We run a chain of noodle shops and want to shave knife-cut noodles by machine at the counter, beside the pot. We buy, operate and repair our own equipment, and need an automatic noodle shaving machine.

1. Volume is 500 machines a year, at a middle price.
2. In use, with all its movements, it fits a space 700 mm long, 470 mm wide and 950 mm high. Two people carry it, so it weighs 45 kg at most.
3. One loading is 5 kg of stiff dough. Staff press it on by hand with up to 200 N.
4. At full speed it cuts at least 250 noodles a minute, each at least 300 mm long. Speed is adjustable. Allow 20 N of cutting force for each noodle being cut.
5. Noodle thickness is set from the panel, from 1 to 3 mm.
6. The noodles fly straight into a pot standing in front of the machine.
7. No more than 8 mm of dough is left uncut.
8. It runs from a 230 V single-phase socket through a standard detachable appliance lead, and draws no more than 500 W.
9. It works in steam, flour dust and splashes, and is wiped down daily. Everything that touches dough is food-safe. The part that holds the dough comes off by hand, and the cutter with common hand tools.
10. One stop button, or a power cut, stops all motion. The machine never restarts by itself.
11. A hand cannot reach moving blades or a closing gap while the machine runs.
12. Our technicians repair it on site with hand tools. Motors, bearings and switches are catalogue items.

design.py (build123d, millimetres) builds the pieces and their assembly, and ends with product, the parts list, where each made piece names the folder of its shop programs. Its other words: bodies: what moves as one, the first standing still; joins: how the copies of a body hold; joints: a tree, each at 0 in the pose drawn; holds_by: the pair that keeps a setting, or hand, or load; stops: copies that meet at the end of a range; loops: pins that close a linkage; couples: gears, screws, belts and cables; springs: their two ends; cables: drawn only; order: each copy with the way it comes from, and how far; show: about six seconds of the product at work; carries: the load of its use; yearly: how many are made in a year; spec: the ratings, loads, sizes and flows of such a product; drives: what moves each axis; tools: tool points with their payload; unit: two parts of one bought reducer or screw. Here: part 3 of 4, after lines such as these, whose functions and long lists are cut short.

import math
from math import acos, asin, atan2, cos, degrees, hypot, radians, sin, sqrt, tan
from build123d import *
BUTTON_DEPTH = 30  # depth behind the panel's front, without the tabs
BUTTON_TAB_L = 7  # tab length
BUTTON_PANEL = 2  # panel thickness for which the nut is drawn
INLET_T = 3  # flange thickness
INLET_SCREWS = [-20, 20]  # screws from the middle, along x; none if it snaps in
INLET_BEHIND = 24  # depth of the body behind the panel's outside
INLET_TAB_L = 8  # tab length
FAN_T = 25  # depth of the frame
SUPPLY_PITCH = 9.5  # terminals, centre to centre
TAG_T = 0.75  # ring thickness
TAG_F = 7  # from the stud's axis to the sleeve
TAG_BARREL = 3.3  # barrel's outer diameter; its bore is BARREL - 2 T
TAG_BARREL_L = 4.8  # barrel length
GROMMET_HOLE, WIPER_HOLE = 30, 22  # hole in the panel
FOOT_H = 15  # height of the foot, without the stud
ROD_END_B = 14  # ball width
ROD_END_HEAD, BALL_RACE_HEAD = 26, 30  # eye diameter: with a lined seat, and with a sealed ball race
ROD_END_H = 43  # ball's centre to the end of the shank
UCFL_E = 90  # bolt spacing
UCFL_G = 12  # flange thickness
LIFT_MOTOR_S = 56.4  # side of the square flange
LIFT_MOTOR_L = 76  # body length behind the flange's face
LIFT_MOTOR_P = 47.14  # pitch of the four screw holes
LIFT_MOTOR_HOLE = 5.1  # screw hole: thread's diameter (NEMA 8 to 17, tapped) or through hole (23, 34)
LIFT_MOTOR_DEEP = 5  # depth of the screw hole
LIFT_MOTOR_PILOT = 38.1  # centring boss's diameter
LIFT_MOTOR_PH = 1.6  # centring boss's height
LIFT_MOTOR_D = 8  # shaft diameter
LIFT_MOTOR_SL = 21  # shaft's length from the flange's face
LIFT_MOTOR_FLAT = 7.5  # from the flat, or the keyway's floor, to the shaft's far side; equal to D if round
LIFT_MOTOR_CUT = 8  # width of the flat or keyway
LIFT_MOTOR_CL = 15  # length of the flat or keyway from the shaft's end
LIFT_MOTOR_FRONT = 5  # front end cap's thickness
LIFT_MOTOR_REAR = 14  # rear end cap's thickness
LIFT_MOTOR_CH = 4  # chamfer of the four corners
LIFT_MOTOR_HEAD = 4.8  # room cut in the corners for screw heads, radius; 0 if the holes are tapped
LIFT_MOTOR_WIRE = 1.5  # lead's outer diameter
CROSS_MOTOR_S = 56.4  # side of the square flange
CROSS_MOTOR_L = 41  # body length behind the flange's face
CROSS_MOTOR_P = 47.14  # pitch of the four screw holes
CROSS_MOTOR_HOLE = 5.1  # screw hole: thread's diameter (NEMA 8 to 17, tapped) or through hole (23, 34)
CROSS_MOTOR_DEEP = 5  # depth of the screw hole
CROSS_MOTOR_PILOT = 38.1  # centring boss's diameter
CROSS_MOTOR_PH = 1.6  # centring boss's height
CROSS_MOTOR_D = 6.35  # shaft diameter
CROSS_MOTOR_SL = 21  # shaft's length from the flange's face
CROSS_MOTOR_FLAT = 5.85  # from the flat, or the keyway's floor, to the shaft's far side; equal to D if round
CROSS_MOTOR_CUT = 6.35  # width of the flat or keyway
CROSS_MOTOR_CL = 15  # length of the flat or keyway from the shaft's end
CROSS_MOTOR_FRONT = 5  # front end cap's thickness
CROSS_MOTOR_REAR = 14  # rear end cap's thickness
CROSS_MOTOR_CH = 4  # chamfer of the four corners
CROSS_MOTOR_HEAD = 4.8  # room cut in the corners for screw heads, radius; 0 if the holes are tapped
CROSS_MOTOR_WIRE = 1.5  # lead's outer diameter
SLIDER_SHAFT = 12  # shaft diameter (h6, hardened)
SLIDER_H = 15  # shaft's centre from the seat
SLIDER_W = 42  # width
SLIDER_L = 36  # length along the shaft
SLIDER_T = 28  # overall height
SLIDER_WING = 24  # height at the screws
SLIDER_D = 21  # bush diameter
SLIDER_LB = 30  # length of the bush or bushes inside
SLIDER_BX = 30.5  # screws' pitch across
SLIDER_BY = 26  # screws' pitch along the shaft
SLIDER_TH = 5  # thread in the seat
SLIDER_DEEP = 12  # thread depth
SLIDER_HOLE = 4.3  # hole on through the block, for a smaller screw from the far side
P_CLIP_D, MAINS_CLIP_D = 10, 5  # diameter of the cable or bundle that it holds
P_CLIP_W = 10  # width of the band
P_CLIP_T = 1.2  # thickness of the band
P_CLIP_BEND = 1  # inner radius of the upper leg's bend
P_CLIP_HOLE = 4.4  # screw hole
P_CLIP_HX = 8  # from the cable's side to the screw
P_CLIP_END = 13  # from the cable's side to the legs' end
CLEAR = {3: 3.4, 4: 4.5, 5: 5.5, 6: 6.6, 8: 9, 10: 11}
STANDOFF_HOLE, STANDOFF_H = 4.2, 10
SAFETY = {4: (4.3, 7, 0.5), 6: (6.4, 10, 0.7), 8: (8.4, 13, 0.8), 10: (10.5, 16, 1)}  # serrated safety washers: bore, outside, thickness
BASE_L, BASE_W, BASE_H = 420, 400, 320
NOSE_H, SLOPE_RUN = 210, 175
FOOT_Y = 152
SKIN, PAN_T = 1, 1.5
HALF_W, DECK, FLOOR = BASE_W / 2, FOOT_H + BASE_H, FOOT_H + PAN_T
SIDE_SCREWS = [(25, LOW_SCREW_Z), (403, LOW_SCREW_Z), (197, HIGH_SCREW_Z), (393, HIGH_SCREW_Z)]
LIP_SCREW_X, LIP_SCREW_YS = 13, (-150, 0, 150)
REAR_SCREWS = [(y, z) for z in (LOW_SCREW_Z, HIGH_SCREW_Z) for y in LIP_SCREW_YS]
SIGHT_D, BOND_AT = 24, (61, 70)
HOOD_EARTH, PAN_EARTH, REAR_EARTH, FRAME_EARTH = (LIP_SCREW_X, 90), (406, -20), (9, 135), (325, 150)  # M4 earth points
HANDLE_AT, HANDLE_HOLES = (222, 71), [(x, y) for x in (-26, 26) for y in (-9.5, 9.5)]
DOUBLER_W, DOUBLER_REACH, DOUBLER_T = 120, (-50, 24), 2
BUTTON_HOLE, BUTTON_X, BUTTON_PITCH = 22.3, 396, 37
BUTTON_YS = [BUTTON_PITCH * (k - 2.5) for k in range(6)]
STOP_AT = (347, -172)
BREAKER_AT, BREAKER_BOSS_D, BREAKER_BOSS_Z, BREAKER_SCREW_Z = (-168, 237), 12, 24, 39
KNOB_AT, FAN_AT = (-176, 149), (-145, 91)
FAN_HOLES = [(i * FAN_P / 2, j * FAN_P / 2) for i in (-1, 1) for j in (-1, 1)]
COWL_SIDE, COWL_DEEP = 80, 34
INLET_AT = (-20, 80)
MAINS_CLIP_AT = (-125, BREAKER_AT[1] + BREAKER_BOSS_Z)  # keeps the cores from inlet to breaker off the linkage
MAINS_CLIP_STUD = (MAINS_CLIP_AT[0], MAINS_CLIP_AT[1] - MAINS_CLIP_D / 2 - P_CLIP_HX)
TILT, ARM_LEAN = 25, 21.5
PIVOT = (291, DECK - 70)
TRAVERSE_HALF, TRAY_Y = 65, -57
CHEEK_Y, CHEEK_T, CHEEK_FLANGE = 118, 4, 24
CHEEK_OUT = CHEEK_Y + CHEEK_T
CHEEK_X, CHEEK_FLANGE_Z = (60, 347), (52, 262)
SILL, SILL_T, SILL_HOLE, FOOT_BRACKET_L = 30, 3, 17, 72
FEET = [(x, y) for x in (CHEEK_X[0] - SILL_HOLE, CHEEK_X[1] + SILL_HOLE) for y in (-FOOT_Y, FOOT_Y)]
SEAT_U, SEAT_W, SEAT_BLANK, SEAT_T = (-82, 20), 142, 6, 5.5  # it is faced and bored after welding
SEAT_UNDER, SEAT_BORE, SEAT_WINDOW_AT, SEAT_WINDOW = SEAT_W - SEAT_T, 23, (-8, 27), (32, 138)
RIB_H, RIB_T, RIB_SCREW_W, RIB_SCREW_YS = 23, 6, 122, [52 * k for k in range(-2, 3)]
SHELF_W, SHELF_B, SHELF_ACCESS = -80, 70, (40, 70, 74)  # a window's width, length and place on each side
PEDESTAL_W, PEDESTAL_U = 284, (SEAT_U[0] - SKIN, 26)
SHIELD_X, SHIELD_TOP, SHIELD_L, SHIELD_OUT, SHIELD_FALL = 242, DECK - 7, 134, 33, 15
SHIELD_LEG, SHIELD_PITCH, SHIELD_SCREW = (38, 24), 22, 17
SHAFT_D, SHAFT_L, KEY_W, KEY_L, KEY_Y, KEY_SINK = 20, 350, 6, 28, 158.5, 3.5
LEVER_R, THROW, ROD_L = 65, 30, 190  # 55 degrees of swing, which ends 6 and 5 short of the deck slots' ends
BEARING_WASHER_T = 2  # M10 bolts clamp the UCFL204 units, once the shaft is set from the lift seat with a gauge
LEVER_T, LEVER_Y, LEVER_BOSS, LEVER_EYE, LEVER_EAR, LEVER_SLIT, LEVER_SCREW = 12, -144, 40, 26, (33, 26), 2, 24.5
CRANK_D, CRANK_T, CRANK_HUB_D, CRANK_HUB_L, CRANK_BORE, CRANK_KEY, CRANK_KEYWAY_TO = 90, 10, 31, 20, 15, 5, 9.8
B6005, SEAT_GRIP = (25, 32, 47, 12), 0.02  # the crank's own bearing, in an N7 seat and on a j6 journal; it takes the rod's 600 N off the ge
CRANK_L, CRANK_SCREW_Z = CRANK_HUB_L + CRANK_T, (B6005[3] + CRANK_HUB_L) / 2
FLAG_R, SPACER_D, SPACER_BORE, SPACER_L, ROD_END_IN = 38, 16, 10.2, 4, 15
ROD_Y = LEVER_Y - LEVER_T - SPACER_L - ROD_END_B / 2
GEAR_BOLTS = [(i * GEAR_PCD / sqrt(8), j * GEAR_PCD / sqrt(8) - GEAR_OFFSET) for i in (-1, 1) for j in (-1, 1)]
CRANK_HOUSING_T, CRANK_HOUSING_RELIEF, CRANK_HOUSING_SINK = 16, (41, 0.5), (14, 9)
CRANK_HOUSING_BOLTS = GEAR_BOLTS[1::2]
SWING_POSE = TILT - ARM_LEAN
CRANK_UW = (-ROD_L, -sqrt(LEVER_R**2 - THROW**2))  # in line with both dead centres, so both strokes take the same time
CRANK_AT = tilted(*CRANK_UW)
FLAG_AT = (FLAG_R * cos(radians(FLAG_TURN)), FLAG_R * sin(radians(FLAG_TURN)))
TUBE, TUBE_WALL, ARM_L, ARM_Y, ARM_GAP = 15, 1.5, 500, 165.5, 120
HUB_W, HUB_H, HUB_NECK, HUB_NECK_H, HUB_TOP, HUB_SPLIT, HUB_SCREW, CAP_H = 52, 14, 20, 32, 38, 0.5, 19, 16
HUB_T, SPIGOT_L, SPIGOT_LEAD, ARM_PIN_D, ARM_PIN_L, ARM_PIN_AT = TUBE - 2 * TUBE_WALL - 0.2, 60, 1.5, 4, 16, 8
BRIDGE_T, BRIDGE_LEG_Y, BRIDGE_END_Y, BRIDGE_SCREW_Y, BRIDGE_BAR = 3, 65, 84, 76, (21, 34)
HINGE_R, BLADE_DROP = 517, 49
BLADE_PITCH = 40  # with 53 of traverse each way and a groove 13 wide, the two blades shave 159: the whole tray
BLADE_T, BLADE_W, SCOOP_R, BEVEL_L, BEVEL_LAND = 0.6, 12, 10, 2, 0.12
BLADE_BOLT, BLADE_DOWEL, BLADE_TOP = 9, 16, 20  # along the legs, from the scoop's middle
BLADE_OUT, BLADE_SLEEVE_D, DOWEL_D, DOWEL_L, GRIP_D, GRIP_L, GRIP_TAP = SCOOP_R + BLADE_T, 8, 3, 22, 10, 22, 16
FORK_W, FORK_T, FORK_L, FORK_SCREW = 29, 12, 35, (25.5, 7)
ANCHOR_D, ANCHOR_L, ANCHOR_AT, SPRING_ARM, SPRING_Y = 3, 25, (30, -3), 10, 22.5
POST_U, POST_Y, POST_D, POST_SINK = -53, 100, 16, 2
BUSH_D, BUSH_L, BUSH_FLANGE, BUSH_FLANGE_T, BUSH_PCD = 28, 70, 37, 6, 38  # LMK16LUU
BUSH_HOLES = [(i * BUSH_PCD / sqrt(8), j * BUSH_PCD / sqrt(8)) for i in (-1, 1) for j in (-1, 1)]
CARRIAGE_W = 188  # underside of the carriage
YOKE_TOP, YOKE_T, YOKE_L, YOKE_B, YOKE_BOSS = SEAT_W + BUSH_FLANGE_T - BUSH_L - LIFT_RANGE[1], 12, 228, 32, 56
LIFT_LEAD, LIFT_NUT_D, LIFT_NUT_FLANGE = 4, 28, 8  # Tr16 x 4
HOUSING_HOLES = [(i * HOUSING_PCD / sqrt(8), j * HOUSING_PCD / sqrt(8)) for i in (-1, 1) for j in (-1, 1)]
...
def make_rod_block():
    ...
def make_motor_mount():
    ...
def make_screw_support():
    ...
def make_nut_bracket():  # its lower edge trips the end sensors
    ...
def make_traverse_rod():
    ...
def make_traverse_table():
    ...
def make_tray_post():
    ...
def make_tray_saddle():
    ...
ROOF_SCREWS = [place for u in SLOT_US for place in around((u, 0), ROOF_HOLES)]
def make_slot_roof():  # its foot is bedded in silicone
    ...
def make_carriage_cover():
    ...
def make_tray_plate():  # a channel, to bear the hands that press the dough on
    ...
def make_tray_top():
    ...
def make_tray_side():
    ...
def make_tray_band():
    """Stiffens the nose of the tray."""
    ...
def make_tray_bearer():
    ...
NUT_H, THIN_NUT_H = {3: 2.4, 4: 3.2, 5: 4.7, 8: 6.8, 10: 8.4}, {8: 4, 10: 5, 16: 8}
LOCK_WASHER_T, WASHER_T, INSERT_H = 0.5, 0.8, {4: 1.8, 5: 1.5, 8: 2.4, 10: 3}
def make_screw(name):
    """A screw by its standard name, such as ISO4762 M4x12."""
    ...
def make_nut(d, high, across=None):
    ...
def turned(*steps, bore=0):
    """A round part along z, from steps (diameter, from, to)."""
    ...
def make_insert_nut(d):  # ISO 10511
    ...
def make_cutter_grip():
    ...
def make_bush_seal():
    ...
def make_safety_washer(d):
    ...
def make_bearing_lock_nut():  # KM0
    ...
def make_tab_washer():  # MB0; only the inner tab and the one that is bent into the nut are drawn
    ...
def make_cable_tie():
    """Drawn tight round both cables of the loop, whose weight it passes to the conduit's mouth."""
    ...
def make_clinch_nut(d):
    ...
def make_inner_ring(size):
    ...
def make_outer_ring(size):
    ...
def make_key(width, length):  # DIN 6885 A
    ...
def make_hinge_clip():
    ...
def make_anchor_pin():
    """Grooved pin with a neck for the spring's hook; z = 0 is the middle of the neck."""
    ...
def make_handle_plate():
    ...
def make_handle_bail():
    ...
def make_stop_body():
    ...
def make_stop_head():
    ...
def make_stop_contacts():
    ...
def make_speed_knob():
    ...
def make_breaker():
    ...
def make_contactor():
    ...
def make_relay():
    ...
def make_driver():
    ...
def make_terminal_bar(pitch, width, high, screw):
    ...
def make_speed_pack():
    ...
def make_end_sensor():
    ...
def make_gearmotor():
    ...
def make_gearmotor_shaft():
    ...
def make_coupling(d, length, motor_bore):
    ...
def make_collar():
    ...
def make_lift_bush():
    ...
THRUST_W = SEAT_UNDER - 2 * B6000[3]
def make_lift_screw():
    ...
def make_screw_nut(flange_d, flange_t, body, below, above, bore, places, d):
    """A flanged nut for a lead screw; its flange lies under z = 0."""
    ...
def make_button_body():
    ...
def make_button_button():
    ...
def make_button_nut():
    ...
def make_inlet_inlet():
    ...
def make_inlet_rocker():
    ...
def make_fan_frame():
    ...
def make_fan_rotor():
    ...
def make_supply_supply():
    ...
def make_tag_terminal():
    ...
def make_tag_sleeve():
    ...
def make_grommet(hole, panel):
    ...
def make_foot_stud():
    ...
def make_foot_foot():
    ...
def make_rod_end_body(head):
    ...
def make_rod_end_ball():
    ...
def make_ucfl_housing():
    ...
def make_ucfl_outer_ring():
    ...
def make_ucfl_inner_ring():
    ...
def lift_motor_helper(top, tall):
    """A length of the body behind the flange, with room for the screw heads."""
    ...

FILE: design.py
def make_lift_motor_caps():
    with BuildPart() as caps:
        with Locations((0, 0, -LIFT_MOTOR_FRONT / 2)):
            Box(LIFT_MOTOR_S, LIFT_MOTOR_S, LIFT_MOTOR_FRONT)
        chamfer(caps.edges().filter_by(Axis.Z), LIFT_MOTOR_CH)
        with Locations((0, 0, LIFT_MOTOR_PH / 2)):
            Cylinder(LIFT_MOTOR_PILOT / 2, LIFT_MOTOR_PH)
        with Locations((0, 0, LIFT_MOTOR_PH)):
            Hole(LIFT_MOTOR_D / 2 + 0.1, LIFT_MOTOR_PH + LIFT_MOTOR_FRONT - 1)
            CounterBoreHole(LIFT_MOTOR_D / 2 + 0.1, LIFT_MOTOR_D * 0.9, 0.6, LIFT_MOTOR_PH + 1)  # shallow recess in front of the bearing
        with Locations(*[(x, y, 0) for x in (-LIFT_MOTOR_P / 2, LIFT_MOTOR_P / 2) for y in (-LIFT_MOTOR_P / 2, LIFT_MOTOR_P / 2)]):
            Hole(LIFT_MOTOR_HOLE / 2, LIFT_MOTOR_DEEP)
        add(lift_motor_helper(LIFT_MOTOR_REAR - LIFT_MOTOR_L, LIFT_MOTOR_REAR))
        with Locations((0, -LIFT_MOTOR_S / 2, LIFT_MOTOR_REAR * 0.6 - LIFT_MOTOR_L)):
            Box(4 * LIFT_MOTOR_WIRE + 1.5, 4, LIFT_MOTOR_WIRE + 1.5, mode=Mode.SUBTRACT)  # where the leads come out
        if not LIFT_MOTOR_HEAD:
            with Locations(*[(x, y, -LIFT_MOTOR_L + 0.6) for x in (-LIFT_MOTOR_P / 2, LIFT_MOTOR_P / 2) for y in (-LIFT_MOTOR_P / 2, LIFT_MOTOR_P / 2)]):
                Cylinder((LIFT_MOTOR_S - LIFT_MOTOR_P) / 4, 1.2, mode=Mode.SUBTRACT)  # the case screws' heads lie in these
    return caps.part


def make_lift_motor_stator():
    return lift_motor_helper(-LIFT_MOTOR_FRONT, LIFT_MOTOR_L - LIFT_MOTOR_FRONT - LIFT_MOTOR_REAR)


def make_lift_motor_shaft():
    low = 1.2 - LIFT_MOTOR_FRONT
    with BuildPart() as shaft:
        with Locations((0, 0, (LIFT_MOTOR_SL + low) / 2)):
            Cylinder(LIFT_MOTOR_D / 2, LIFT_MOTOR_SL - low)
        chamfer(shaft.edges().group_by(Axis.Z)[-1], 0.06 * LIFT_MOTOR_D)
        if LIFT_MOTOR_FLAT < LIFT_MOTOR_D:
            with Locations((0, LIFT_MOTOR_FLAT - LIFT_MOTOR_D / 2, LIFT_MOTOR_SL - LIFT_MOTOR_CL / 2)):
                Box(LIFT_MOTOR_CUT, LIFT_MOTOR_D, LIFT_MOTOR_CL, align=(Align.CENTER, Align.MIN, Align.CENTER), mode=Mode.SUBTRACT)
    return shaft.part


def make_lift_motor_leads():
    with BuildPart() as leads:  # the first 12 mm of about 300
        with Locations(*[Location((k * LIFT_MOTOR_WIRE * 1.05, -LIFT_MOTOR_S / 2 - 5, LIFT_MOTOR_REAR * 0.6 - LIFT_MOTOR_L), (90, 0, 0)) for k in (-1.5, -0.5, 0.5, 1.5)]):
            Cylinder(LIFT_MOTOR_WIRE / 2, 14)
    return leads.part


def cross_motor_helper(top, tall):
    """A length of the body behind the flange, with room for the screw heads."""
    with BuildPart() as block:
        with Locations((0, 0, top - tall / 2)):
            Box(CROSS_MOTOR_S, CROSS_MOTOR_S, tall)
        chamfer(block.edges().filter_by(Axis.Z), CROSS_MOTOR_CH)
        if CROSS_MOTOR_HEAD:
            for a in (45, 135, 225, 315):
                with Locations(Location((0, 0, 0), (0, 0, a)) * Location((CROSS_MOTOR_P * 0.7071, 0, top - tall / 2))):
                    Cylinder(CROSS_MOTOR_HEAD, tall, mode=Mode.SUBTRACT)
                    Box(CROSS_MOTOR_S, 2 * CROSS_MOTOR_HEAD, tall, align=(Align.MIN, Align.CENTER, Align.CENTER), mode=Mode.SUBTRACT)
    return block.part


def make_cross_motor_caps():
    with BuildPart() as caps:
        with Locations((0, 0, -CROSS_MOTOR_FRONT / 2)):
            Box(CROSS_MOTOR_S, CROSS_MOTOR_S, CROSS_MOTOR_FRONT)
        chamfer(caps.edges().filter_by(Axis.Z), CROSS_MOTOR_CH)
        with Locations((0, 0, CROSS_MOTOR_PH / 2)):
            Cylinder(CROSS_MOTOR_PILOT / 2, CROSS_MOTOR_PH)
        with Locations((0, 0, CROSS_MOTOR_PH)):
            Hole(CROSS_MOTOR_D / 2 + 0.1, CROSS_MOTOR_PH + CROSS_MOTOR_FRONT - 1)
            CounterBoreHole(CROSS_MOTOR_D / 2 + 0.1, CROSS_MOTOR_D * 0.9, 0.6, CROSS_MOTOR_PH + 1)  # shallow recess in front of the bearing
        with Locations(*[(x, y, 0) for x in (-CROSS_MOTOR_P / 2, CROSS_MOTOR_P / 2) for y in (-CROSS_MOTOR_P / 2, CROSS_MOTOR_P / 2)]):
            Hole(CROSS_MOTOR_HOLE / 2, CROSS_MOTOR_DEEP)
        add(cross_motor_helper(CROSS_MOTOR_REAR - CROSS_MOTOR_L, CROSS_MOTOR_REAR))
        with Locations((0, -CROSS_MOTOR_S / 2, CROSS_MOTOR_REAR * 0.6 - CROSS_MOTOR_L)):
            Box(4 * CROSS_MOTOR_WIRE + 1.5, 4, CROSS_MOTOR_WIRE + 1.5, mode=Mode.SUBTRACT)  # where the leads come out
        if not CROSS_MOTOR_HEAD:
            with Locations(*[(x, y, -CROSS_MOTOR_L + 0.6) for x in (-CROSS_MOTOR_P / 2, CROSS_MOTOR_P / 2) for y in (-CROSS_MOTOR_P / 2, CROSS_MOTOR_P / 2)]):
                Cylinder((CROSS_MOTOR_S - CROSS_MOTOR_P) / 4, 1.2, mode=Mode.SUBTRACT)  # the case screws' heads lie in these
    return caps.part


def make_cross_motor_stator():
    return cross_motor_helper(-CROSS_MOTOR_FRONT, CROSS_MOTOR_L - CROSS_MOTOR_FRONT - CROSS_MOTOR_REAR)


def make_cross_motor_shaft():
    low = 1.2 - CROSS_MOTOR_FRONT
    with BuildPart() as shaft:
        with Locations((0, 0, (CROSS_MOTOR_SL + low) / 2)):
            Cylinder(CROSS_MOTOR_D / 2, CROSS_MOTOR_SL - low)
        chamfer(shaft.edges().group_by(Axis.Z)[-1], 0.06 * CROSS_MOTOR_D)
        if CROSS_MOTOR_FLAT < CROSS_MOTOR_D:
            with Locations((0, CROSS_MOTOR_FLAT - CROSS_MOTOR_D / 2, CROSS_MOTOR_SL - CROSS_MOTOR_CL / 2)):
                Box(CROSS_MOTOR_CUT, CROSS_MOTOR_D, CROSS_MOTOR_CL, align=(Align.CENTER, Align.MIN, Align.CENTER), mode=Mode.SUBTRACT)
    return shaft.part


def make_cross_motor_leads():
    with BuildPart() as leads:  # the first 12 mm of about 300
        with Locations(*[Location((k * CROSS_MOTOR_WIRE * 1.05, -CROSS_MOTOR_S / 2 - 5, CROSS_MOTOR_REAR * 0.6 - CROSS_MOTOR_L), (90, 0, 0)) for k in (-1.5, -0.5, 0.5, 1.5)]):
            Cylinder(CROSS_MOTOR_WIRE / 2, 14)
    return leads.part


def make_slider_block():
    with BuildPart() as block:
        with BuildSketch(Plane.XZ):  # an extrusion: two wings and a raised middle over the bush
            with BuildLine():
                Polyline((0, 0), (SLIDER_W / 2, 0), (SLIDER_W / 2, SLIDER_WING), (SLIDER_D * 0.45, SLIDER_WING), (SLIDER_D * 0.35, SLIDER_T), (0, SLIDER_T), close=True)
            make_face()
            mirror(about=Plane.YZ)
        extrude(amount=SLIDER_L / 2, both=True)
        with Locations(Location((0, 0, SLIDER_H), (90, 0, 0))):
            Cylinder(SLIDER_D / 2, SLIDER_L, mode=Mode.SUBTRACT)
            Cylinder(SLIDER_D / 2, SLIDER_LB)  # the bush, held by a retaining ring at each end
            Cylinder(SLIDER_D * 0.3 + SLIDER_SHAFT * 0.2, SLIDER_LB, mode=Mode.SUBTRACT)
            Cylinder(SLIDER_D * 0.3 + SLIDER_SHAFT * 0.2, SLIDER_LB - SLIDER_D * 0.06)
            Cylinder(SLIDER_SHAFT / 2 + 0.02, SLIDER_L, mode=Mode.SUBTRACT)
        with GridLocations(SLIDER_BX, SLIDER_BY, 2, 2):
            Cylinder(SLIDER_HOLE / 2, SLIDER_T, align=(Align.CENTER, Align.CENTER, Align.MIN), mode=Mode.SUBTRACT)
            Cylinder(SLIDER_TH / 2, SLIDER_DEEP, align=(Align.CENTER, Align.CENTER, Align.MIN), mode=Mode.SUBTRACT)
    return block.part


def make_p_clip_band(d):
    r, b = d / 2 + P_CLIP_T / 2, P_CLIP_BEND + P_CLIP_T / 2  # to the middle of the band: the loop, the upper leg's bend
    zl, zu = r + P_CLIP_T / 2, 1.5 * P_CLIP_T + 0.2
    fall = math.asin((zl - zu - b) / (r + b))
    xb = (r + b) * math.cos(fall)
    deg = math.degrees(fall)
    with BuildPart() as band:
        with BuildLine(Plane.XZ) as path:
            Line((d / 2 + P_CLIP_END, P_CLIP_T / 2), (0, P_CLIP_T / 2))
            CenterArc((0, zl), r, -90, -270 - deg)
            CenterArc((xb, zu + b), b, 180 - deg, 90 + deg)
            Line((xb, zu), (d / 2 + P_CLIP_END, zu))
        with BuildSketch(Plane(origin=(d / 2 + P_CLIP_END, 0, P_CLIP_T / 2), x_dir=(0, 1, 0), z_dir=(-1, 0, 0))):
            Rectangle(P_CLIP_W, P_CLIP_T)
        sweep(path=path.line)
        with Locations((d / 2 + P_CLIP_HX, 0)):
            Cylinder(P_CLIP_HOLE / 2, 10, mode=Mode.SUBTRACT)
        fillet(band.edges().filter_by(Axis.Z).group_by(Axis.X)[-1], 0.4 * P_CLIP_W)  # the legs' rounded ends
    return band.part


# ---------------------------------------------------------------- Places
TILTED = Location((PIVOT[0], 0, PIVOT[1]), (0, -TILT, 0))
TABLE = TILTED * Pos(0, TRAY_Y, 0)
TRAY = TABLE * Pos(0, 0, TRAY_BASE)
ARMS = TILTED * Rot(0, SWING_POSE, 0)
FORK = ARMS * Pos(0, 0, HINGE_R)
CUTTER = FORK * Rot(0, 180, 0)  # flipped up for loading
SCOOPS = [CUTTER * SCOOP * Pos(0, side * BLADE_PITCH / 2, 0) for side in (-1, 1)]
BOLT_ENDS = [scoop * at(0, side * BLADE_OUT, BLADE_BOLT, way) for scoop, side, way in zip(SCOOPS, (-1, 1), ("-y", "+y"))]
LIFT_SCREW = TILTED * Pos(POST_U, 0, 0)
CROSS_SCREW = TILTED * at(TABLE_U, 0, PLATE_TOP + SCREW_H, "-y")  # its z is -y
LIFT_DRIVE, CROSS_DRIVE = LIFT_SCREW * at(0, 0, SHELF_W, turn=180), CROSS_SCREW * at(0, 0, -MOUNT_Y - BLOCK_T / 2, turn=-90)
BACK = Location(Plane.YZ.offset(BACK_X + BACK_T))
REAR = Location(Plane.YZ.offset(BASE_L))
SIDES = ((-1, "-y"), (1, "+y"))
INWARD = {"-y": "+y", "+y": "-y"}
PANEL_OUT, PANEL_IN = HALF_W - SKIN, HALF_W - 2 * SKIN
SIDE_EARTHS = [at(BOND_AT[0], side * PANEL_IN, BOND_AT[1], INWARD[way]) for side, way in SIDES]
STUD_EARTHS = [at(*HOOD_EARTH, FLOOR + SKIN, turn=-90), at(*PAN_EARTH, FLOOR, turn=90), at(BASE_L - SKIN, *REAR_EARTH, "-x", 180)]
EARTHS = SIDE_EARTHS + STUD_EARTHS + [at(FRAME_EARTH[0], CHEEK_OUT, FRAME_EARTH[1], "+y", -90)]  # x is toward the wire
TAG_SEATS = [earth * Pos(0, 0, LOCK_WASHER_T) for earth in EARTHS]
LOOP_CLIP, MAINS_CLIP = at(BACK_X, *LOOP_CLIP_AT, "-x"), at(BASE_L - SKIN, *MAINS_CLIP_AT, "-x", 180)
CLIP_TOPS = [clip * Pos(d / 2 + P_CLIP_HX, 0, 2 * P_CLIP_T + 0.2) for clip, d in ((LOOP_CLIP, P_CLIP_D), (MAINS_CLIP, MAINS_CLIP_D))]
SUPPORT = TILTED * at(TABLE_U, SUPPORT_Y, PLATE_TOP, "+y", 180)

HANDLES = [Pos(HANDLE_AT[0], side * PANEL_OUT, HANDLE_AT[1]) * Rot(0, 0, 90 + 90 * side) * Rot(90, 0, 0) for side in (-1, 1)]

LEVER_PIN = Vector(-LEVER_R * sin(radians(SWING_POSE)), -LEVER_R * cos(radians(SWING_POSE)))
REACH = LEVER_PIN - Vector(*CRANK_UW)
CRANK_TURN = degrees(atan2(REACH.Y, REACH.X) + acos((THROW**2 + REACH.length**2 - ROD_L**2) / (2 * THROW * REACH.length)))
CRANK_PIN = Vector(*CRANK_UW) + Vector(THROW, 0).rotate(Axis.Z, CRANK_TURN)
GEARMOTOR = at(CRANK_AT[0], -CHEEK_Y, CRANK_AT[1], "-y")
CRANK = TILTED * at(CRANK_UW[0], LEVER_Y - LEVER_T + CRANK_L, CRANK_UW[1], "-y", CRANK_TURN)
CRANK_SHAFT = GEARMOTOR * Rot(0, 0, TILT + CRANK_TURN)
LEVER = ARMS * at(0, LEVER_Y, 0, "-y")
ROD = TILTED * at(CRANK_PIN.X, ROD_Y, CRANK_PIN.Y, "-y", degrees(atan2((LEVER_PIN - CRANK_PIN).Y, (LEVER_PIN - CRANK_PIN).X)))
PINS = [CRANK * Pos(THROW, 0, CRANK_L), LEVER * Pos(0, -LEVER_R, LEVER_T)]
UNITS = [TILTED * at(0, side * CHEEK_Y, 0, INWARD[way], 90) for side, way in SIDES]
ARM_PAIR = [ARMS * Rot(0, 0, turn) * Pos(0, -ARM_Y, 0) for turn in (0, 180)]
SHIELDS = [Pos(SHIELD_X, side * CHEEK_OUT, SHIELD_TOP) * Rot(0, 0, 90 - 90 * side) for side in (-1, 1)]
BARREL_L = 22
BARRELS = [at(CRANK_AT[0], CRANK.position.Y - CRANK_HUB_L + 8.2, CRANK_AT[1] + FLAG_R, "+y")] + [TILTED * at(u, YOKE_L / 2 + SENSOR_GAP, w, "+y") for u, w in LIFT_SENSORS]
T8_NUT = TABLE * at(TABLE_U, BRACKET_Y + BLOCK_T / 2, PLATE_TOP + SCREW_H, "-y")
SPRING_WAY = Vector(-ANCHOR_AT[0], 0, SPRING_ARM - ANCHOR_AT[1]).normalized()
SPRINGS = [FORK * Location(Plane(Vector(ANCHOR_AT[0], y, ANCHOR_AT[1]) + SPRING_WAY * ANCHOR_D / 2, z_dir=SPRING_WAY)) for y in (-SPRING_Y, SPRING_Y)]

# The faces under the heads of screws that turn or shake; each takes a safety washer
GEAR_SEATS = [GEARMOTOR * at(x, y, CHEEK_T) for x, y in GEAR_BOLTS[::2]]
GEAR_SEATS += [GEARMOTOR * at(x, y, CHEEK_T + CRANK_HOUSING_T - CRANK_HOUSING_SINK[1]) for x, y in CRANK_HOUSING_BOLTS]
PIN_SEATS = [pin * Pos(0, 0, SPACER_L + ROD_END_B) for pin in PINS]
FLAG_SEAT, LEVER_SEAT = CRANK * at(*FLAG_AT, CRANK_HUB_L, "-z"), LEVER * at(LEVER_SCREW, LEVER_EAR[1] / 2, LEVER_T / 2, "+y")
HUB_SEATS = [arm * at(u, 0, HUB_H) for arm in ARM_PAIR for u in (-HUB_SCREW, HUB_SCREW)]
FORK_SEATS = [FORK * at(FORK_SCREW[0], side * FORK_SCREW[1], FORK_T / 2 + BRIDGE_T) for side in (-1, 1)]
YOKE_SEATS = [LIFT_SCREW * at(0, y, YOKE_TOP - YOKE_T, "-z") for y in (-POST_Y, POST_Y)]
POST_SEATS = [LIFT_SCREW * at(0, y, PLATE_TOP) for y in (-POST_Y, POST_Y)]

SCREWS = {
    "Side screw": "ISO7380 M5x8", "Rear screw": "ISO7380 M4x8", "Lip screw": "ISO7380 M4x8", "Handle screw": "ISO7380 M4x8", "Bond screw": "ISO7380 M4x8",
    "Pedestal screw": "ISO4017 M6x10", "Shield screw": "ISO7380 M4x6", "Breaker screw": "ISO7380 M4x8", "Inlet screw": "ISO10642 M3x8", "Fan screw": "ISO4762 M4x30",
    "Plate screw": "ISO7380 M4x8", "Supply screw": "ISO7380 M3x4", "Unit screw": "ISO7380 M4x8", "Earth screw": "ISO7380 M4x8", "Pack screw": "ISO7380 M4x8", "Board screw": "ISO7380 M3x6",
    "Gearmotor bolt": "ISO4017 M8x16", "Crank housing bolt": "ISO4762 M8x25", "Crank pin": "ISO4762 M10x30", "Lever pin": "ISO4762 M10x30", "Crank set screw": "ISO4026 M5x6",
    "Flag screw": "ISO4762 M6x10", "Lever screw": "ISO4762 M6x25", "Hub screw": "ISO4762 M6x25", "Bridge screw": "ISO7380 M5x25", "Fork screw": "ISO4762 M4x10",
    "Blade screw": "ISO4762 M4x80", "Bush screw": "ISO4762 M4x8", "Housing screw": "ISO10642 M4x14", "Lift nut screw": "ISO4762 M5x20", "Lift motor screw": "ISO4762 M4x10",
    "Yoke screw": "ISO4762 M8x25", "Post screw": "ISO4762 M8x20", "Block screw": "ISO7380 M5x14", "Rod set screw": "ISO4026 M5x8", "Traverse motor screw": "ISO4762 M4x14",
    "End sensor screw": "ISO4762 M3x16", "Strip screw": "ISO7380 M3x8", "Cover screw": "ISO7380 M4x10", "Slider screw": "ISO7380 M5x14", "Bracket screw": "ISO7380 M5x14",
    "Traverse nut screw": "ISO7380 M3x10", "Table screw": "ISO7380 M6x14", "Saddle screw": "ISO7380 M6x12", "Tray plate screw": "ISO7380 M6x12",
    "Frame earth screw": "ISO7380 M4x8", "Lift stop screw": "ISO4762 M8x12", "Roof screw": "ISO7380 M4x6", "Keeper screw": "ISO7380 M4x8", "Bearing bolt": "ISO4017 M10x35",
}


def copies(piece, places):
    return [place * piece for place in places]


def screws(name, places):
    return copies(make_screw(SCREWS[name]), places)


def locked(name, seats):
    """Screws that stand on safety washers."""
    d = int(SCREWS[name].split(" M")[1].split("x")[0])
    return screws(name, [seat * Pos(0, 0, SAFETY[d][2]) for seat in seats])


if __name__ == "__main__":
    assembly = Compound(children=[
        # Frame
        at(0, -CHEEK_Y, 0, "-y") * make_near_cheek(),  # Near cheek-1
        at(0, CHEEK_Y, 0, "-y") * make_far_cheek(),  # Far cheek-1
        at(CHEEK_X[0], 0, FLOOR, turn=90) * make_sill(),  # Sill-1
        *copies(make_foot_bracket(), [at(CHEEK_X[1], y, FLOOR, turn=-90) for y in (-FOOT_Y, FOOT_Y)]),  # Foot bracket
        TILTED * Pos(0, 0, SEAT_W) * make_lift_seat(),  # Lift seat-1
        TILTED * Pos(0, 0, SEAT_UNDER) * Location(Plane.YZ.offset(SEAT_U[0])) * make_seat_rib(),  # Seat rib-1
        LIFT_SCREW * Pos(0, 0, SHELF_W) * make_motor_shelf(),  # Motor shelf-1
        *copies(make_splash_shield(), SHIELDS),  # Splash shield
        *screws("Shield screw", [place * at(x, SKIN, -SHIELD_SCREW, "+y") for place in SHIELDS for x in (-SHIELD_PITCH / 2, SHIELD_PITCH / 2)]),  # Shield screw
        # Skins
        Location() * make_floor_pan(),  # Floor pan-1
        *copies(make_foot_foot(), [at(x, y, FOOT_H) for x, y in FEET]),  # Foot
        *copies(make_foot_stud(), [at(x, y, FOOT_H) for x, y in FEET]),  # Foot stud
        *copies(make_insert_nut(8), [at(x, y, FLOOR + SILL_T) for x, y in FEET]),  # Foot nut
        *copies(make_clinch_nut(4), [at(BASE_L - SKIN - PAN_T, y, z, "-x") for y, z in REAR_SCREWS[:3]]),  # Pan nut
        Location() * make_hood(),  # Hood-1
        *copies(make_clinch_nut(4), [at(LIP_SCREW_X, y, FLOOR + SKIN) for y in LIP_SCREW_YS]),  # Hood nut
        *screws("Lip screw", [at(LIP_SCREW_X, y, FOOT_H, "-z") for y in LIP_SCREW_YS]),  # Lip screw
        TILTED * Pos(0, 0, SEAT_W + SKIN) * make_pedestal(),  # Pedestal-1
        *copies(turned((12, 0, 1.6), bore=6.4), [TILTED * at(PEDESTAL_U[0], y, RIB_SCREW_W, "-x") for y in RIB_SCREW_YS]),  # Pedestal washer
        *screws("Pedestal screw", [TILTED * at(PEDESTAL_U[0] - 1.6, y, RIB_SCREW_W, "-x") for y in RIB_SCREW_YS]),  # Pedestal screw
        *copies(make_side_panel(), [at(0, -PANEL_IN, 0, "-y"), at(0, PANEL_OUT, 0, "-y")]),  # Side panel
        *copies(make_clinch_nut(5), [at(x, side * PANEL_IN, z, INWARD[way]) for side, way in SIDES for x, z in SIDE_SCREWS]),  # Panel nut
        *screws("Side screw", [at(x, side * (PANEL_OUT + (PAN_T if z < NOSE_H else SKIN)), z, way) for side, way in SIDES for x, z in SIDE_SCREWS]),  # Side screw
        *copies(make_handle_plate(), HANDLES),  # Handle plate
        *copies(make_handle_bail(), HANDLES),  # Handle bail
        *copies(make_handle_doubler(), [place * Pos(0, 0, -SKIN - DOUBLER_T) for place in HANDLES]),  # Handle doubler
        *copies(make_clinch_nut(4), [place * at(x, y, -SKIN - DOUBLER_T, "-z") for place in HANDLES for x, y in HANDLE_HOLES]),  # Handle nut
        *screws("Handle screw", [place * at(x, y, 1.5) for place in HANDLES for x, y in HANDLE_HOLES]),  # Handle screw
        *copies(make_sight_pane(), [TILTED * at(0, side * PANEL_IN, -LEVER_R, INWARD[way]) for side, way in SIDES]),  # Sight pane
        *screws("Bond screw", [place * at(0, 0, -SKIN, "-z") for place in SIDE_EARTHS]),  # Bond screw
        *copies(turned((4, 0, 10)), [place * Pos(0, 0, -t) for place, t in zip(STUD_EARTHS, (SKIN, PAN_T, SKIN))]),  # Earth stud
        *copies(make_tag_terminal(), TAG_SEATS),  # Earth tag
        *copies(make_tag_sleeve(), TAG_SEATS),  # Tag sleeve
        *copies(make_nut(4, NUT_H[4]), [place * Pos(0, 0, TAG_T + LOCK_WASHER_T) for place in EARTHS[:-1]]),  # Bond nut
        *screws("Frame earth screw", [EARTHS[-1] * Pos(0, 0, TAG_T + LOCK_WASHER_T)]),  # Frame earth screw
        REAR * make_rear_panel(),  # Rear panel-1
        *copies(make_clinch_nut(4), [REAR * at(y, z, -SKIN, "-z") for y, z in REAR_SCREWS[3:]]),  # Rear nut
        *screws("Rear screw", [REAR * at(y, z, SKIN * (z > NOSE_H)) for y, z in REAR_SCREWS]),  # Rear screw
        REAR * at(*FAN_AT, COWL_DEEP) * make_fan_cowl(),  # Fan cowl-1
        # Controls
        *copies(make_button_body(), [at(BUTTON_X, y, DECK) for y in BUTTON_YS]),  # Push button
        *copies(make_button_button(), [at(BUTTON_X, y, DECK) for y in BUTTON_YS]),  # Button face
        *copies(make_button_nut(), [at(BUTTON_X, y, DECK - SKIN + BUTTON_PANEL) for y in BUTTON_YS]),  # Button nut
        at(*STOP_AT, DECK) * make_stop_body(),  # Stop button-1
        at(*STOP_AT, DECK) * make_stop_head(),  # Stop head-1
        at(*STOP_AT, DECK - SKIN, "-z") * turned((29, 0, 6), bore=22),  # Stop nut-1
        at(*STOP_AT, DECK) * make_stop_contacts(),  # Stop contacts-1
        REAR * at(*KNOB_AT, 0) * turned((27, 0, 8), (22, -30, 0), (6, 8, 26)),  # Speed potentiometer-1
        REAR * at(*KNOB_AT, 0) * make_speed_knob(),  # Speed knob-1
        REAR * at(*KNOB_AT, -SKIN, "-z") * turned((29, 0, 6), bore=22),  # Potentiometer nut-1
        REAR * at(*BREAKER_AT, 0) * make_breaker(),  # Breaker-1
        *screws("Breaker screw", [REAR * at(BREAKER_AT[0], BREAKER_AT[1] + z, -SKIN, "-z") for z in (-BREAKER_SCREW_Z, BREAKER_SCREW_Z)]),  # Breaker screw
        REAR * at(*INLET_AT, 0) * make_inlet_inlet(),  # Mains inlet-1
        REAR * at(*INLET_AT, 0) * make_inlet_rocker(),  # Mains rocker-1
        *screws("Inlet screw", [REAR * at(INLET_AT[0] + y, INLET_AT[1], INLET_T + 0.15) for y in INLET_SCREWS]),  # Inlet screw
        *copies(make_nut(3, NUT_H[3]), [REAR * at(INLET_AT[0] + y, INLET_AT[1], -SKIN, "-z") for y in INLET_SCREWS]),  # Inlet nut
        REAR * at(*FAN_AT, -SKIN, "-z") * make_fan_frame(),  # Fan-1
        REAR * at(*FAN_AT, -SKIN, "-z") * make_fan_rotor(),  # Fan rotor-1
        *copies(make_clinch_nut(4), [REAR * at(y, z, 0) for y, z in around(FAN_AT, FAN_HOLES)]),  # Fan nut
        *screws("Fan screw", [REAR * at(y, z, -SKIN - FAN_T, "-z") for y, z in around(FAN_AT, FAN_HOLES)]),  # Fan screw
        # Electrics
        BACK * make_electrics_plate(),  # Electrics plate-1
        *copies(make_clinch_nut(4), [BACK * at(y, z, -BACK_T, "-z") for y, z in UNIT_SCREWS + EARTH_SCREWS]),  # Plate nut
        *screws("Plate screw", [BACK * at(y, z, 0) for y, z in BACK_SCREWS]),  # Plate screw
        BACK * at(*SUPPLY_AT, 0, turn=-90) * make_supply_supply(),  # Power supply-1
        *copies(turned((7, 0, 0.5), bore=3.2), [BACK * at(y, z, -BACK_T, "-z") for y, z in SUPPLY_SCREWS]),  # Supply washer
        *screws("Supply screw", [BACK * at(y, z, -BACK_T - 0.5, "-z") for y, z in SUPPLY_SCREWS]),  # Supply screw
        BACK * at(*CONTACTOR_AT, 0) * make_contactor(),  # Contactor-1
        BACK * at(*RELAY_AT, 0) * make_relay(),  # Hold relay-1
        *copies(make_driver(), [BACK * at(y, z, 0) for y, z in DRIVERS]),  # Stepper driver
        BACK * at(*EARTH_AT, 0) * make_terminal_bar(EARTH_PITCH, 10, 12, 4),  # Earth bar-1
        *screws("Unit screw", [BACK * at(y, z, 3) for y, z in UNIT_SCREWS]),  # Unit screw
        *copies(turned((8, 0, LOCK_WASHER_T), bore=4.3), EARTHS + [BACK * at(y, z, 3) for y, z in EARTH_SCREWS]),  # Lock washer
        *screws("Earth screw", [BACK * at(y, z, 3 + LOCK_WASHER_T) for y, z in EARTH_SCREWS]),  # Earth screw
        BACK * at(*BOARD_AT, STANDOFF_H - BACK_T) * make_controller_board(),  # Controller board-1
        *copies(turned((STANDOFF_HOLE, 0, STANDOFF_H), bore=3), [BACK * at(y, z, -BACK_T) for y, z in around(BOARD_AT, BOARD_HOLES)]),  # Standoff
        *screws("Board screw", [BACK * at(y, z, STANDOFF_H - BACK_T + BOARD_T) for y, z in around(BOARD_AT, BOARD_HOLES)]),  # Board screw
        BACK * at(*GROMMET_AT, 0) * make_grommet(GROMMET_HOLE, BACK_T),  # Grommet-1
        at(PACK_AT[0], CHEEK_Y, PACK_AT[1], "-y") * make_speed_pack(),  # Speed controller-1
        *screws("Pack screw", [at(x, CHEEK_Y - 3, z, "-y") for x, z in PACK_SCREWS]),  # Pack screw
        LOOP_CLIP * make_p_clip_band(P_CLIP_D),  # Cable clip-1
        MAINS_CLIP * make_p_clip_band(MAINS_CLIP_D),  # Breaker cable clip-1
        *copies(turned((9, 0, WASHER_T), bore=4.3), CLIP_TOPS),  # Clip washer
        BACK * at(*LOOP_CLIP_STUD, 0, "-z") * turned((4, 0, 10)),  # Clip stud-1
        REAR * at(*MAINS_CLIP_STUD, 0, "-z") * turned((4, 0, 10)),  # Rear clip stud-1
        *copies(make_nut(4, NUT_H[4]), [top * Pos(0, 0, WASHER_T) for top in CLIP_TOPS]),  # Clip nut
        *copies(turned((8, 0, BARREL_L)), BARRELS),  # Barrel sensor
        *copies(make_nut(8, THIN_NUT_H[8]), [at(place.position.X, side * CHEEK_OUT, place.position.Z, way) for place, (side, way) in zip(BARRELS, SIDES + SIDES[1:])]),  # Sensor nut
        # Swing drive
        GEARMOTOR * make_gearmotor(),  # Gearmotor-1
        *copies(make_safety_washer(8), GEAR_SEATS),  # Gearmotor washer
        *locked("Gearmotor bolt", GEAR_SEATS[:2]),  # Gearmotor bolt
        GEARMOTOR * Pos(0, 0, CHEEK_T) * make_crank_housing(),  # Crank housing-1
        *locked("Crank housing bolt", GEAR_SEATS[2:]),  # Crank housing bolt
        CRANK * make_outer_ring(B6005),  # Crank outer ring-1
        CRANK * make_inner_ring(B6005),  # Crank inner ring-1
        CRANK_SHAFT * make_gearmotor_shaft(),  # Gearmotor shaft-1
        CRANK_SHAFT * at(CRANK_BORE / 2 - 3, 0, 21, "+x") * make_key(CRANK_KEY, 25),  # Crank key-1
        CRANK * make_crank(),  # Crank-1
        *screws("Crank set screw", [CRANK * at(CRANK_BORE / 2 + 8, 0, CRANK_SCREW_Z, "+x")]),  # Crank set screw
        *copies(make_safety_washer(6), [FLAG_SEAT]),  # Flag washer
        *locked("Flag screw", [FLAG_SEAT]),  # Flag screw
        *copies(make_pin_spacer(), PINS),  # Pin spacer
        *copies(make_rod_end_ball(), [PINS[0] * at(0, 0, SPACER_L + ROD_END_B / 2, "-y")]),  # Crank ball
        *copies(make_rod_end_ball(), [PINS[1] * at(0, 0, SPACER_L + ROD_END_B / 2, "-y")]),  # Lever ball
        *copies(make_safety_washer(10), PIN_SEATS),  # Pin washer
        *locked("Crank pin", PIN_SEATS[:1]),  # Crank pin
        *locked("Lever pin", PIN_SEATS[1:]),  # Lever pin
        ROD * at(0, 0, 0, "-x", 90) * make_rod_end_body(BALL_RACE_HEAD),  # Crank rod end-1
        ROD * at(ROD_L, 0, 0, "+x", 90) * make_rod_end_body(ROD_END_HEAD),  # Lever rod end-1
        ROD * at(ROD_L / 2, 0, 0, "-x") * make_tie_rod(),  # Tie rod-1
        ROD * at(ROD_END_H, 0, 0, "+x") * make_nut(10, THIN_NUT_H[10]),  # Right lock nut-1
        ROD * at(ROD_L - ROD_END_H, 0, 0, "-x") * make_nut(10, THIN_NUT_H[10]),  # Left lock nut-1
        *copies(make_ucfl_housing(), UNITS),  # Bearing unit
        *copies(make_ucfl_outer_ring(), UNITS),  # Bearing outer ring
        *copies(make_ucfl_inner_ring(), UNITS),  # Bearing insert
        *screws("Bearing bolt", [place * at(x, 0, -CHEEK_T, "-z") for place in UNITS for x in (-UCFL_E / 2, UCFL_E / 2)]),  # Bearing bolt
        *copies(turned((20, 0, BEARING_WASHER_T), bore=10.5), [place * at(x, 0, UCFL_G) for place in UNITS for x in (-UCFL_E / 2, UCFL_E / 2)]),  # Bearing washer
        *copies(make_insert_nut(10), [place * at(x, 0, UCFL_G + BEARING_WASHER_T) for place in UNITS for x in (-UCFL_E / 2, UCFL_E / 2)]),  # Bearing nut
        ARMS * Rot(90, 0, 0) * make_rocker_shaft(),  # Rocker shaft-1
        *copies(make_key(KEY_W, KEY_L), [ARMS * at(0, y, SHAFT_D / 2 - KEY_SINK, turn=90) for y in (-KEY_Y, KEY_Y)]),  # Shaft key
        LEVER * make_lever(),  # Lever-1
        *copies(make_safety_washer(6), HUB_SEATS + [LEVER_SEAT]),  # Clamp washer
        *locked("Lever screw", [LEVER_SEAT]),  # Lever screw
        # Arms and cutter
        *copies(make_arm_hub(), [place * Rot(90, 0, 0) for place in ARM_PAIR]),  # Arm hub
        *copies(make_hub_cap(), [place * Rot(90, 0, 0) for place in ARM_PAIR]),  # Hub cap
        *locked("Hub screw", HUB_SEATS),  # Hub screw
        *copies(make_arm_upright(), [place * at(0, 0, HUB_TOP) for place in ARM_PAIR]),  # Arm upright
        *copies(turned((ARM_PIN_D, -ARM_PIN_L / 2, ARM_PIN_L / 2), bore=2.4), [place * at(0, 0, HUB_TOP + ARM_PIN_AT, "+y") for place in ARM_PAIR]),  # Arm pin
        *copies(make_arm_end(), [place * at(0, ARM_END_L, ARM_L - TUBE / 2, "-y", 180) for place in ARM_PAIR]),  # Arm end
        *copies(make_crush_sleeve(), [ARMS * at(0, y, ARM_L - TUBE + TUBE_WALL) for y in (-BRIDGE_SCREW_Y, BRIDGE_SCREW_Y)]),  # Crush sleeve
        *copies(make_arm_plug(), [place * at(0, ARM_END_L, ARM_L - TUBE / 2, "-y", 180) for place in ARM_PAIR]),  # Arm plug
        ARMS * Pos(0, 0, ARM_L) * make_bridge(),  # Bridge-1
        *screws("Bridge screw", [ARMS * at(0, y, ARM_L - TUBE, "-z") for y in (-BRIDGE_SCREW_Y, BRIDGE_SCREW_Y)]),  # Bridge screw
        *copies(make_insert_nut(5), [ARMS * at(0, y, ARM_L + BRIDGE_T) for y in (-BRIDGE_SCREW_Y, BRIDGE_SCREW_Y)]),  # Bridge nut
        FORK * make_fork(),  # Fork-1
        *copies(make_safety_washer(4), FORK_SEATS),  # Fork washer
        *locked("Fork screw", FORK_SEATS),  # Fork screw
        FORK * at(0, -FORK_W / 2, 0, "+y") * make_hinge_pin(),  # Hinge pin-1
        FORK * at(0, HINGE_GROOVE - FORK_W / 2, 0, "+y") * make_hinge_clip(),  # Hinge clip-1
        *copies(make_anchor_pin(), [FORK * at(ANCHOR_AT[0], side * SPRING_Y, ANCHOR_AT[1], way) for side, way in SIDES]),  # Fork anchor
        *copies(make_anchor_pin(), [CUTTER * at(0, side * SPRING_Y, -SPRING_ARM, way) for side, way in SIDES]),  # Stem anchor
        *copies(make_cutter_spring(), SPRINGS),  # Cutter spring
        CUTTER * Rot(90, 0, 0) * make_stem(),  # Stem-1
        CUTTER * SCOOP * at(0, -DOWEL_L / 2, BLADE_DOWEL, "+y") * turned((DOWEL_D, 0, DOWEL_L)),  # Blade dowel-1
        *copies(make_blade(), [scoop * Location(Plane.YZ) for scoop in SCOOPS]),  # Blade
        *copies(make_blade_sleeve(), [scoop * at(0, -SCOOP_R, BLADE_BOLT, "+y") for scoop in SCOOPS]),  # Blade sleeve
        *screws("Blade screw", BOLT_ENDS[1:]),  # Blade screw
        BOLT_ENDS[0] * make_insert_nut(4),  # Blade nut-1
        BOLT_ENDS[0] * Pos(0, 0, NUT_H[4] + INSERT_H[4]) * make_cutter_grip(),  # Cutter grip-1
        # Lift
        *copies(make_lift_bush(), [LIFT_SCREW * at(0, y, SEAT_W) for y in (-POST_Y, POST_Y)]),  # Lift bush
        *screws("Bush screw", [LIFT_SCREW * at(a, y + b, SEAT_W + BUSH_FLANGE_T - 4.1) for y in (-POST_Y, POST_Y) for a, b in BUSH_HOLES]),  # Bush screw
        *copies(make_bush_seal(), [LIFT_SCREW * at(0, y, SEAT_W) for y in (-POST_Y, POST_Y)]),  # Bush seal
        *copies(make_bush_cap(), [LIFT_SCREW * at(0, y, SEAT_W + BUSH_FLANGE_T) for y in (-POST_Y, POST_Y)]),  # Bush cap
        *screws("Lift stop screw", [TILTED * at(LIFT_STOP[0], side * CHEEK_OUT, LIFT_STOP[1], way) for side, way in SIDES]),  # Lift stop screw
        TILTED * at(*CONDUIT_AT, SEAT_W + SKIN) * make_grommet(WIPER_HOLE, SKIN),  # Conduit wiper-1
        LIFT_SCREW * at(0, 0, SEAT_UNDER) * make_thrust_housing(),  # Thrust housing-1
        *screws("Housing screw", [LIFT_SCREW * at(a, b, SEAT_W) for a, b in HOUSING_HOLES]),  # Housing screw
        *copies(make_outer_ring(B6000), [LIFT_SCREW * at(0, 0, THRUST_W + k * B6000[3]) for k in (0, 1)]),  # Thrust outer ring
        *copies(make_inner_ring(B6000), [LIFT_SCREW * at(0, 0, THRUST_W + k * B6000[3]) for k in (0, 1)]),  # Thrust inner ring
        LIFT_SCREW * at(0, 0, SEAT_UNDER) * make_tab_washer(),  # Tab washer-1
        LIFT_SCREW * at(0, 0, SEAT_UNDER + 1) * make_bearing_lock_nut(),  # Thrust nut-1
        LIFT_SCREW * make_lift_screw(),  # Lift screw-1
        LIFT_SCREW * at(0, 0, SHELF_W + 6) * make_coupling(25, 30, 8),  # Lift coupling-1
        LIFT_DRIVE * make_lift_motor_caps(),  # Lift motor-1
        LIFT_DRIVE * make_lift_motor_stator(),  # Lift motor stator-1
        LIFT_DRIVE * make_lift_motor_leads(),  # Lift motor leads-1
        LIFT_DRIVE * make_lift_motor_shaft(),  # Lift motor shaft-1
        *screws("Lift motor screw", [LIFT_DRIVE * at(a, b, -LIFT_MOTOR_FRONT, "-z") for a, b in NEMA_HOLES]),  # Lift motor screw
        LIFT_SCREW * at(0, 0, YOKE_TOP, turn=90) * make_yoke(),  # Yoke-1
        LIFT_SCREW * at(0, 0, YOKE_TOP - YOKE_T) * make_screw_nut(50, LIFT_NUT_FLANGE, LIFT_NUT_D, LIFT_NUT_FLANGE, 27, 16.1, BUSH_HOLES, CLEAR[5]),  # Lift nut-1
        *screws("Lift nut screw", [LIFT_SCREW * at(a, b, YOKE_TOP - YOKE_T - LIFT_NUT_FLANGE, "-z") for a, b in BUSH_HOLES]),  # Lift nut screw
        *copies(make_lift_post(), [LIFT_SCREW * at(0, y, YOKE_TOP - POST_SINK) for y in (-POST_Y, POST_Y)]),  # Lift post
        *copies(make_safety_washer(8), YOKE_SEATS + POST_SEATS),  # Post washer
        *locked("Yoke screw", YOKE_SEATS),  # Yoke screw
        *locked("Post screw", POST_SEATS),  # Post screw
        # Carriage
        TILTED * at(0, 0, CARRIAGE_W) * make_lift_plate(),  # Lift plate-1
        TILTED * at(*CONDUIT_AT, PLATE_TOP + CONDUIT_OUT) * make_conduit(),  # Conduit-1
        TILTED * at(*CONDUIT_AT, PLATE_TOP) * make_nut(CONDUIT_D, THIN_NUT_H[CONDUIT_D]),  # Conduit nut-1
        TILTED * at(*CONDUIT_AT, PLATE_TOP + CONDUIT_OUT) * make_cable_tie(),  # Cable tie-1
        *copies(make_rod_block(), [TILTED * at(u, y, PLATE_TOP, "-y") for u, y in BLOCKS]),  # Rod block
        TILTED * at(TABLE_U, MOUNT_Y, PLATE_TOP, "-y") * make_motor_mount(),  # Motor mount-1
        SUPPORT * make_screw_support(),  # Screw support-1
        *copies(turned((9, 0, WASHER_T), bore=4.3), [SUPPORT * at(a, b, BLOCK_T / 2) for a, b in KEEPERS]),  # Keeper washer
        *screws("Keeper screw", [SUPPORT * at(a, b, BLOCK_T / 2 + WASHER_T) for a, b in KEEPERS]),  # Keeper screw

        *screws("Block screw", [TILTED * at(u, y, CARRIAGE_W, "-z") for u, y in BLOCK_SCREWS]),  # Block screw
        *copies(make_traverse_rod(), [TILTED * at(u, -PLATE_W / 2, PLATE_TOP + ROD_H, "+y") for u in ROD_US]),  # Traverse rod
        *screws("Rod set screw", [TILTED * at(u, y, PLATE_TOP + ROD_H + ROD_D / 2 + 8) for u, y in BLOCKS]),  # Rod set screw
        CROSS_DRIVE * make_cross_motor_caps(),  # Traverse motor-1
        CROSS_DRIVE * make_cross_motor_stator(),  # Traverse motor stator-1
        CROSS_DRIVE * make_cross_motor_leads(),  # Traverse motor leads-1
        CROSS_DRIVE * make_cross_motor_shaft(),  # Traverse motor shaft-1
        *screws("Traverse motor screw", [CROSS_DRIVE * at(a, b, -CROSS_MOTOR_FRONT, "-z") for a, b in NEMA_HOLES]),  # Traverse motor screw
        CROSS_SCREW * at(0, 0, 5 - MOUNT_Y) * make_coupling(20, 25, 6.35),  # Traverse coupling-1
        CROSS_SCREW * turned((8, 18 - MOUNT_Y, 13 - SUPPORT_Y)),  # Traverse screw-1
        CROSS_SCREW * at(0, 0, -SUPPORT_Y - BLOCK_T / 2) * make_outer_ring(B608),  # Support outer ring-1
        CROSS_SCREW * at(0, 0, -SUPPORT_Y - BLOCK_T / 2) * make_inner_ring(B608),  # Support inner ring-1
        *copies(make_collar(), [CROSS_SCREW * at(0, 0, -SUPPORT_Y - BLOCK_T / 2 + z, way) for z, way in ((0, "-z"), (B608[3], "+z"))]),  # Collar
        *copies(make_end_sensor(), [TILTED * at(u, y, PLATE_TOP) for u, y in END_SENSORS]),  # End sensor
        *screws("End sensor screw", [TILTED * at(u, y, PLATE_TOP + 10) for u, y in END_SENSOR_SCREWS]),  # End sensor screw
        TILTED * at(*STRIP_AT, PLATE_TOP, turn=90) * make_terminal_bar(STRIP_PITCH, 16, 14, 3),  # Terminal strip-1
        *screws("Strip screw", [TILTED * at(u, y, PLATE_TOP + 3) for u, y in STRIP_SCREWS]),  # Strip screw
        TILTED * at(COVER_U, 0, CARRIAGE_W + COVER_H) * make_carriage_cover(),  # Carriage cover-1
        *screws("Cover screw", [TILTED * at(u, side * COVER_W / 2, CARRIAGE_W + COVER_SCREW_H, way) for u in ROD_US for side, way in SIDES]),  # Cover screw
        *copies(make_clinch_nut(4), [TILTED * at(u, y, CARRIAGE_W + COVER_H - SKIN, "-z") for u, y in ROOF_SCREWS]),  # Cover nut
        *copies(make_slot_roof(), [TILTED * at(u, 0, CARRIAGE_W + COVER_H) for u in SLOT_US]),  # Slot roof
        *screws("Roof screw", [TILTED * at(u, y, CARRIAGE_W + COVER_H + SKIN) for u, y in ROOF_SCREWS]),  # Roof screw
        # Table and tray
        *copies(make_slider_block(), [TABLE * at(u, y, TABLE_W, "-z") for u, y in SLIDERS]),  # Slider
        TABLE * at(0, 0, TABLE_W) * make_traverse_table(),  # Traverse table-1
        *screws("Slider screw", [TABLE * at(u, y, TABLE_W + PLATE_T) for u, y in SLIDER_HOLES]),  # Slider screw
        TABLE * at(TABLE_U, BRACKET_Y, TABLE_W, "+y") * make_nut_bracket(),  # Nut bracket-1
        *screws("Bracket screw", [TABLE * at(u, y, TABLE_W + PLATE_T) for u, y in BRACKET_SCREWS]),  # Bracket screw
        T8_NUT * make_screw_nut(22, 3.5, T8_NUT_D, 5, 10, 8.1, T8_HOLES, CLEAR[3]),  # Traverse nut-1
        *screws("Traverse nut screw", [T8_NUT * at(a, b, -3.5, "-z") for a, b in T8_HOLES]),  # Traverse nut screw
        *copies(make_tray_post(), [TABLE * at(u, y, TABLE_W + PLATE_T) for u, y in STANDS]),  # Tray post
        *screws("Table screw", [TABLE * at(u, y, TABLE_W, "-z") for u, y in STANDS]),  # Table screw
        *copies(make_tray_saddle(), [TABLE * at(u, y, SADDLE_W, "-y") for u, y in STANDS]),  # Tray saddle
        *screws("Saddle screw", [TABLE * at(u, y, SADDLE_W + SADDLE_TONGUE) for u, y in STANDS]),  # Saddle screw
        TABLE * at(0, 0, CRADLE_W) * make_tray_plate(),  # Tray plate-1
        *screws("Tray plate screw", [TABLE * at(u, y, CRADLE_W + CRADLE_T) for u, y in SADDLES]),  # Tray plate screw
        TRAY * make_tray_top(),  # Tray top-1
        *copies(make_tray_side(), [TRAY * at(0, y, 0, "-y") for y in (-TRAY_INNER / 2, TRAY_W / 2)]),  # Tray side
        TRAY * at(-TRAY_L / 2 - 2 * TRAY_T, 0, 0) * make_tray_band(),  # Tray band-1
        *copies(make_tray_bearer(), [TABLE * at(u, 0, CRADLE_W + CRADLE_T) for u, y in STUDS if y > 0]),  # Tray bearer
        *copies(turned((6, 0, 20)), [TABLE * at(u, y, CRADLE_W + 2 * CRADLE_T, "-z") for u, y in STUDS]),  # Tray stud
        *copies(turned((12, 0, 7.8), (24, 7.8, 13.8), bore=6), [TABLE * at(u, y, CRADLE_W, "-z") for u, y in STUDS]),  # Hand nut
    ])


# ---------------------------------------------------------------- Wiring
def place(frame, *point):
    return list((frame * Pos(*point)).position)


def way(frame, *direction):
    return list((frame * Pos(*direction)).position - frame.position)


def laid(body, d, corners, frame=Location()):
    """A run from corner to corner, rounded to bends of over three diameters."""
    points = [Vector(place(frame, *p)) for p in corners]
    ways = [(b - a).normalized() for a, b in zip(points, points[1:])]
    run = [(points[0], ways[0])]
    for p, a, b in zip(points[1:], ways, ways[1:]):
        back = 3.4 * d * tan(radians(a.get_angle(b)) / 2)
        run += [(p - a * back, a), (p + b * back, b)]
    run.append((points[-1], ways[-1]))
    return [[body, list(p), list(v)] for p, v in run]


def cable(d, colour, *corners, body="frame", frame=Location()):
    return {"d": d, "finish": f"{colour} plastic", "through": laid(body, d, corners, frame)}


def over(a, b, level):
    """Corners from one terminal on the electrics plate to another, at that x."""
    square = min(abs(a[1] - b[1]), abs(a[2] - b[2])) > 28
    return [a, (level, *a[1:]), *[(level, a[1], b[2])] * square, (level, *b[1:]), b]


FACE = BACK_X + BACK_T
PSU = {name: (FACE + 19.5, SUPPLY_AT[0] - 12.25 + SUPPLY_PITCH * (k - 3), SUPPLY_AT[1] - 71) for k, name in enumerate(("L", "N", "PE", "-1", "-2", "+1", "+2"))}
K = {name: (FACE + 28, CONTACTOR_AT[0] + 11 * (k // 2) - 16.5, CONTACTOR_AT[1] + 22 - 44 * (k % 2)) for k, name in enumerate(("1", "2", "3", "4", "5", "6", "A1", "A2"))}
RELAY = {name: (FACE + RELAY_H, RELAY_AT[0] + 11 * (k % 2) - 5.5, RELAY_AT[1] + 12 - 12 * (k // 2)) for k, name in enumerate(("11", "21", "14", "24", "A1", "A2"))}
DRIVE = [{name: (FACE + 26, y + a, z + b) for name, a, b in (("motor", -20, 14), ("+", -20, -25), ("-", -20, -15), ("signal", 20, 20))} for y, z in DRIVERS]
PLUG = {name: (BACK_X + STANDOFF_H + BOARD_T + 0.5, BOARD_AT[0] + y, BOARD_AT[1] + z) for name, (y, z, pins) in SOCKETS.items()}
EARTH = [(FACE + 12, EARTH_AT[0] + 6 * k, EARTH_AT[1]) for k in range(-4, 5)]
TAGS = [place(tag, TAG_F + TAG_BARREL_L - 0.8, 0, TAG_BARREL / 2) for tag in TAG_SEATS]
IN_CLIP = P_CLIP_D / 2 + P_CLIP_T
TAB_END = DECK - BUTTON_DEPTH - BUTTON_TAB_L
INLET_BACK, BREAKER_BACK, PACK_END = BASE_L - INLET_BEHIND - INLET_TAB_L, BASE_L - 4, PACK_AT[0] + PACK_PITCH / 2 - 6
LINK_X = INLET_BACK - 9  # two links join the inlet's fused L tab and its N tab to its switch
CORE, CONTROL, WIRE = 1.2, 1.6, 2.4  # single cores of 0.25, 0.33 and 1 mm2; the board's JST sockets take the first two
LEAD, QUAD, CORD, MOTOR_CORD = 3, 3.8, 5.8, 9  # sheathed: 3 x 0.14, 4 x 0.14 and 4 x 0.5 mm2, and the gearmotor's own cable
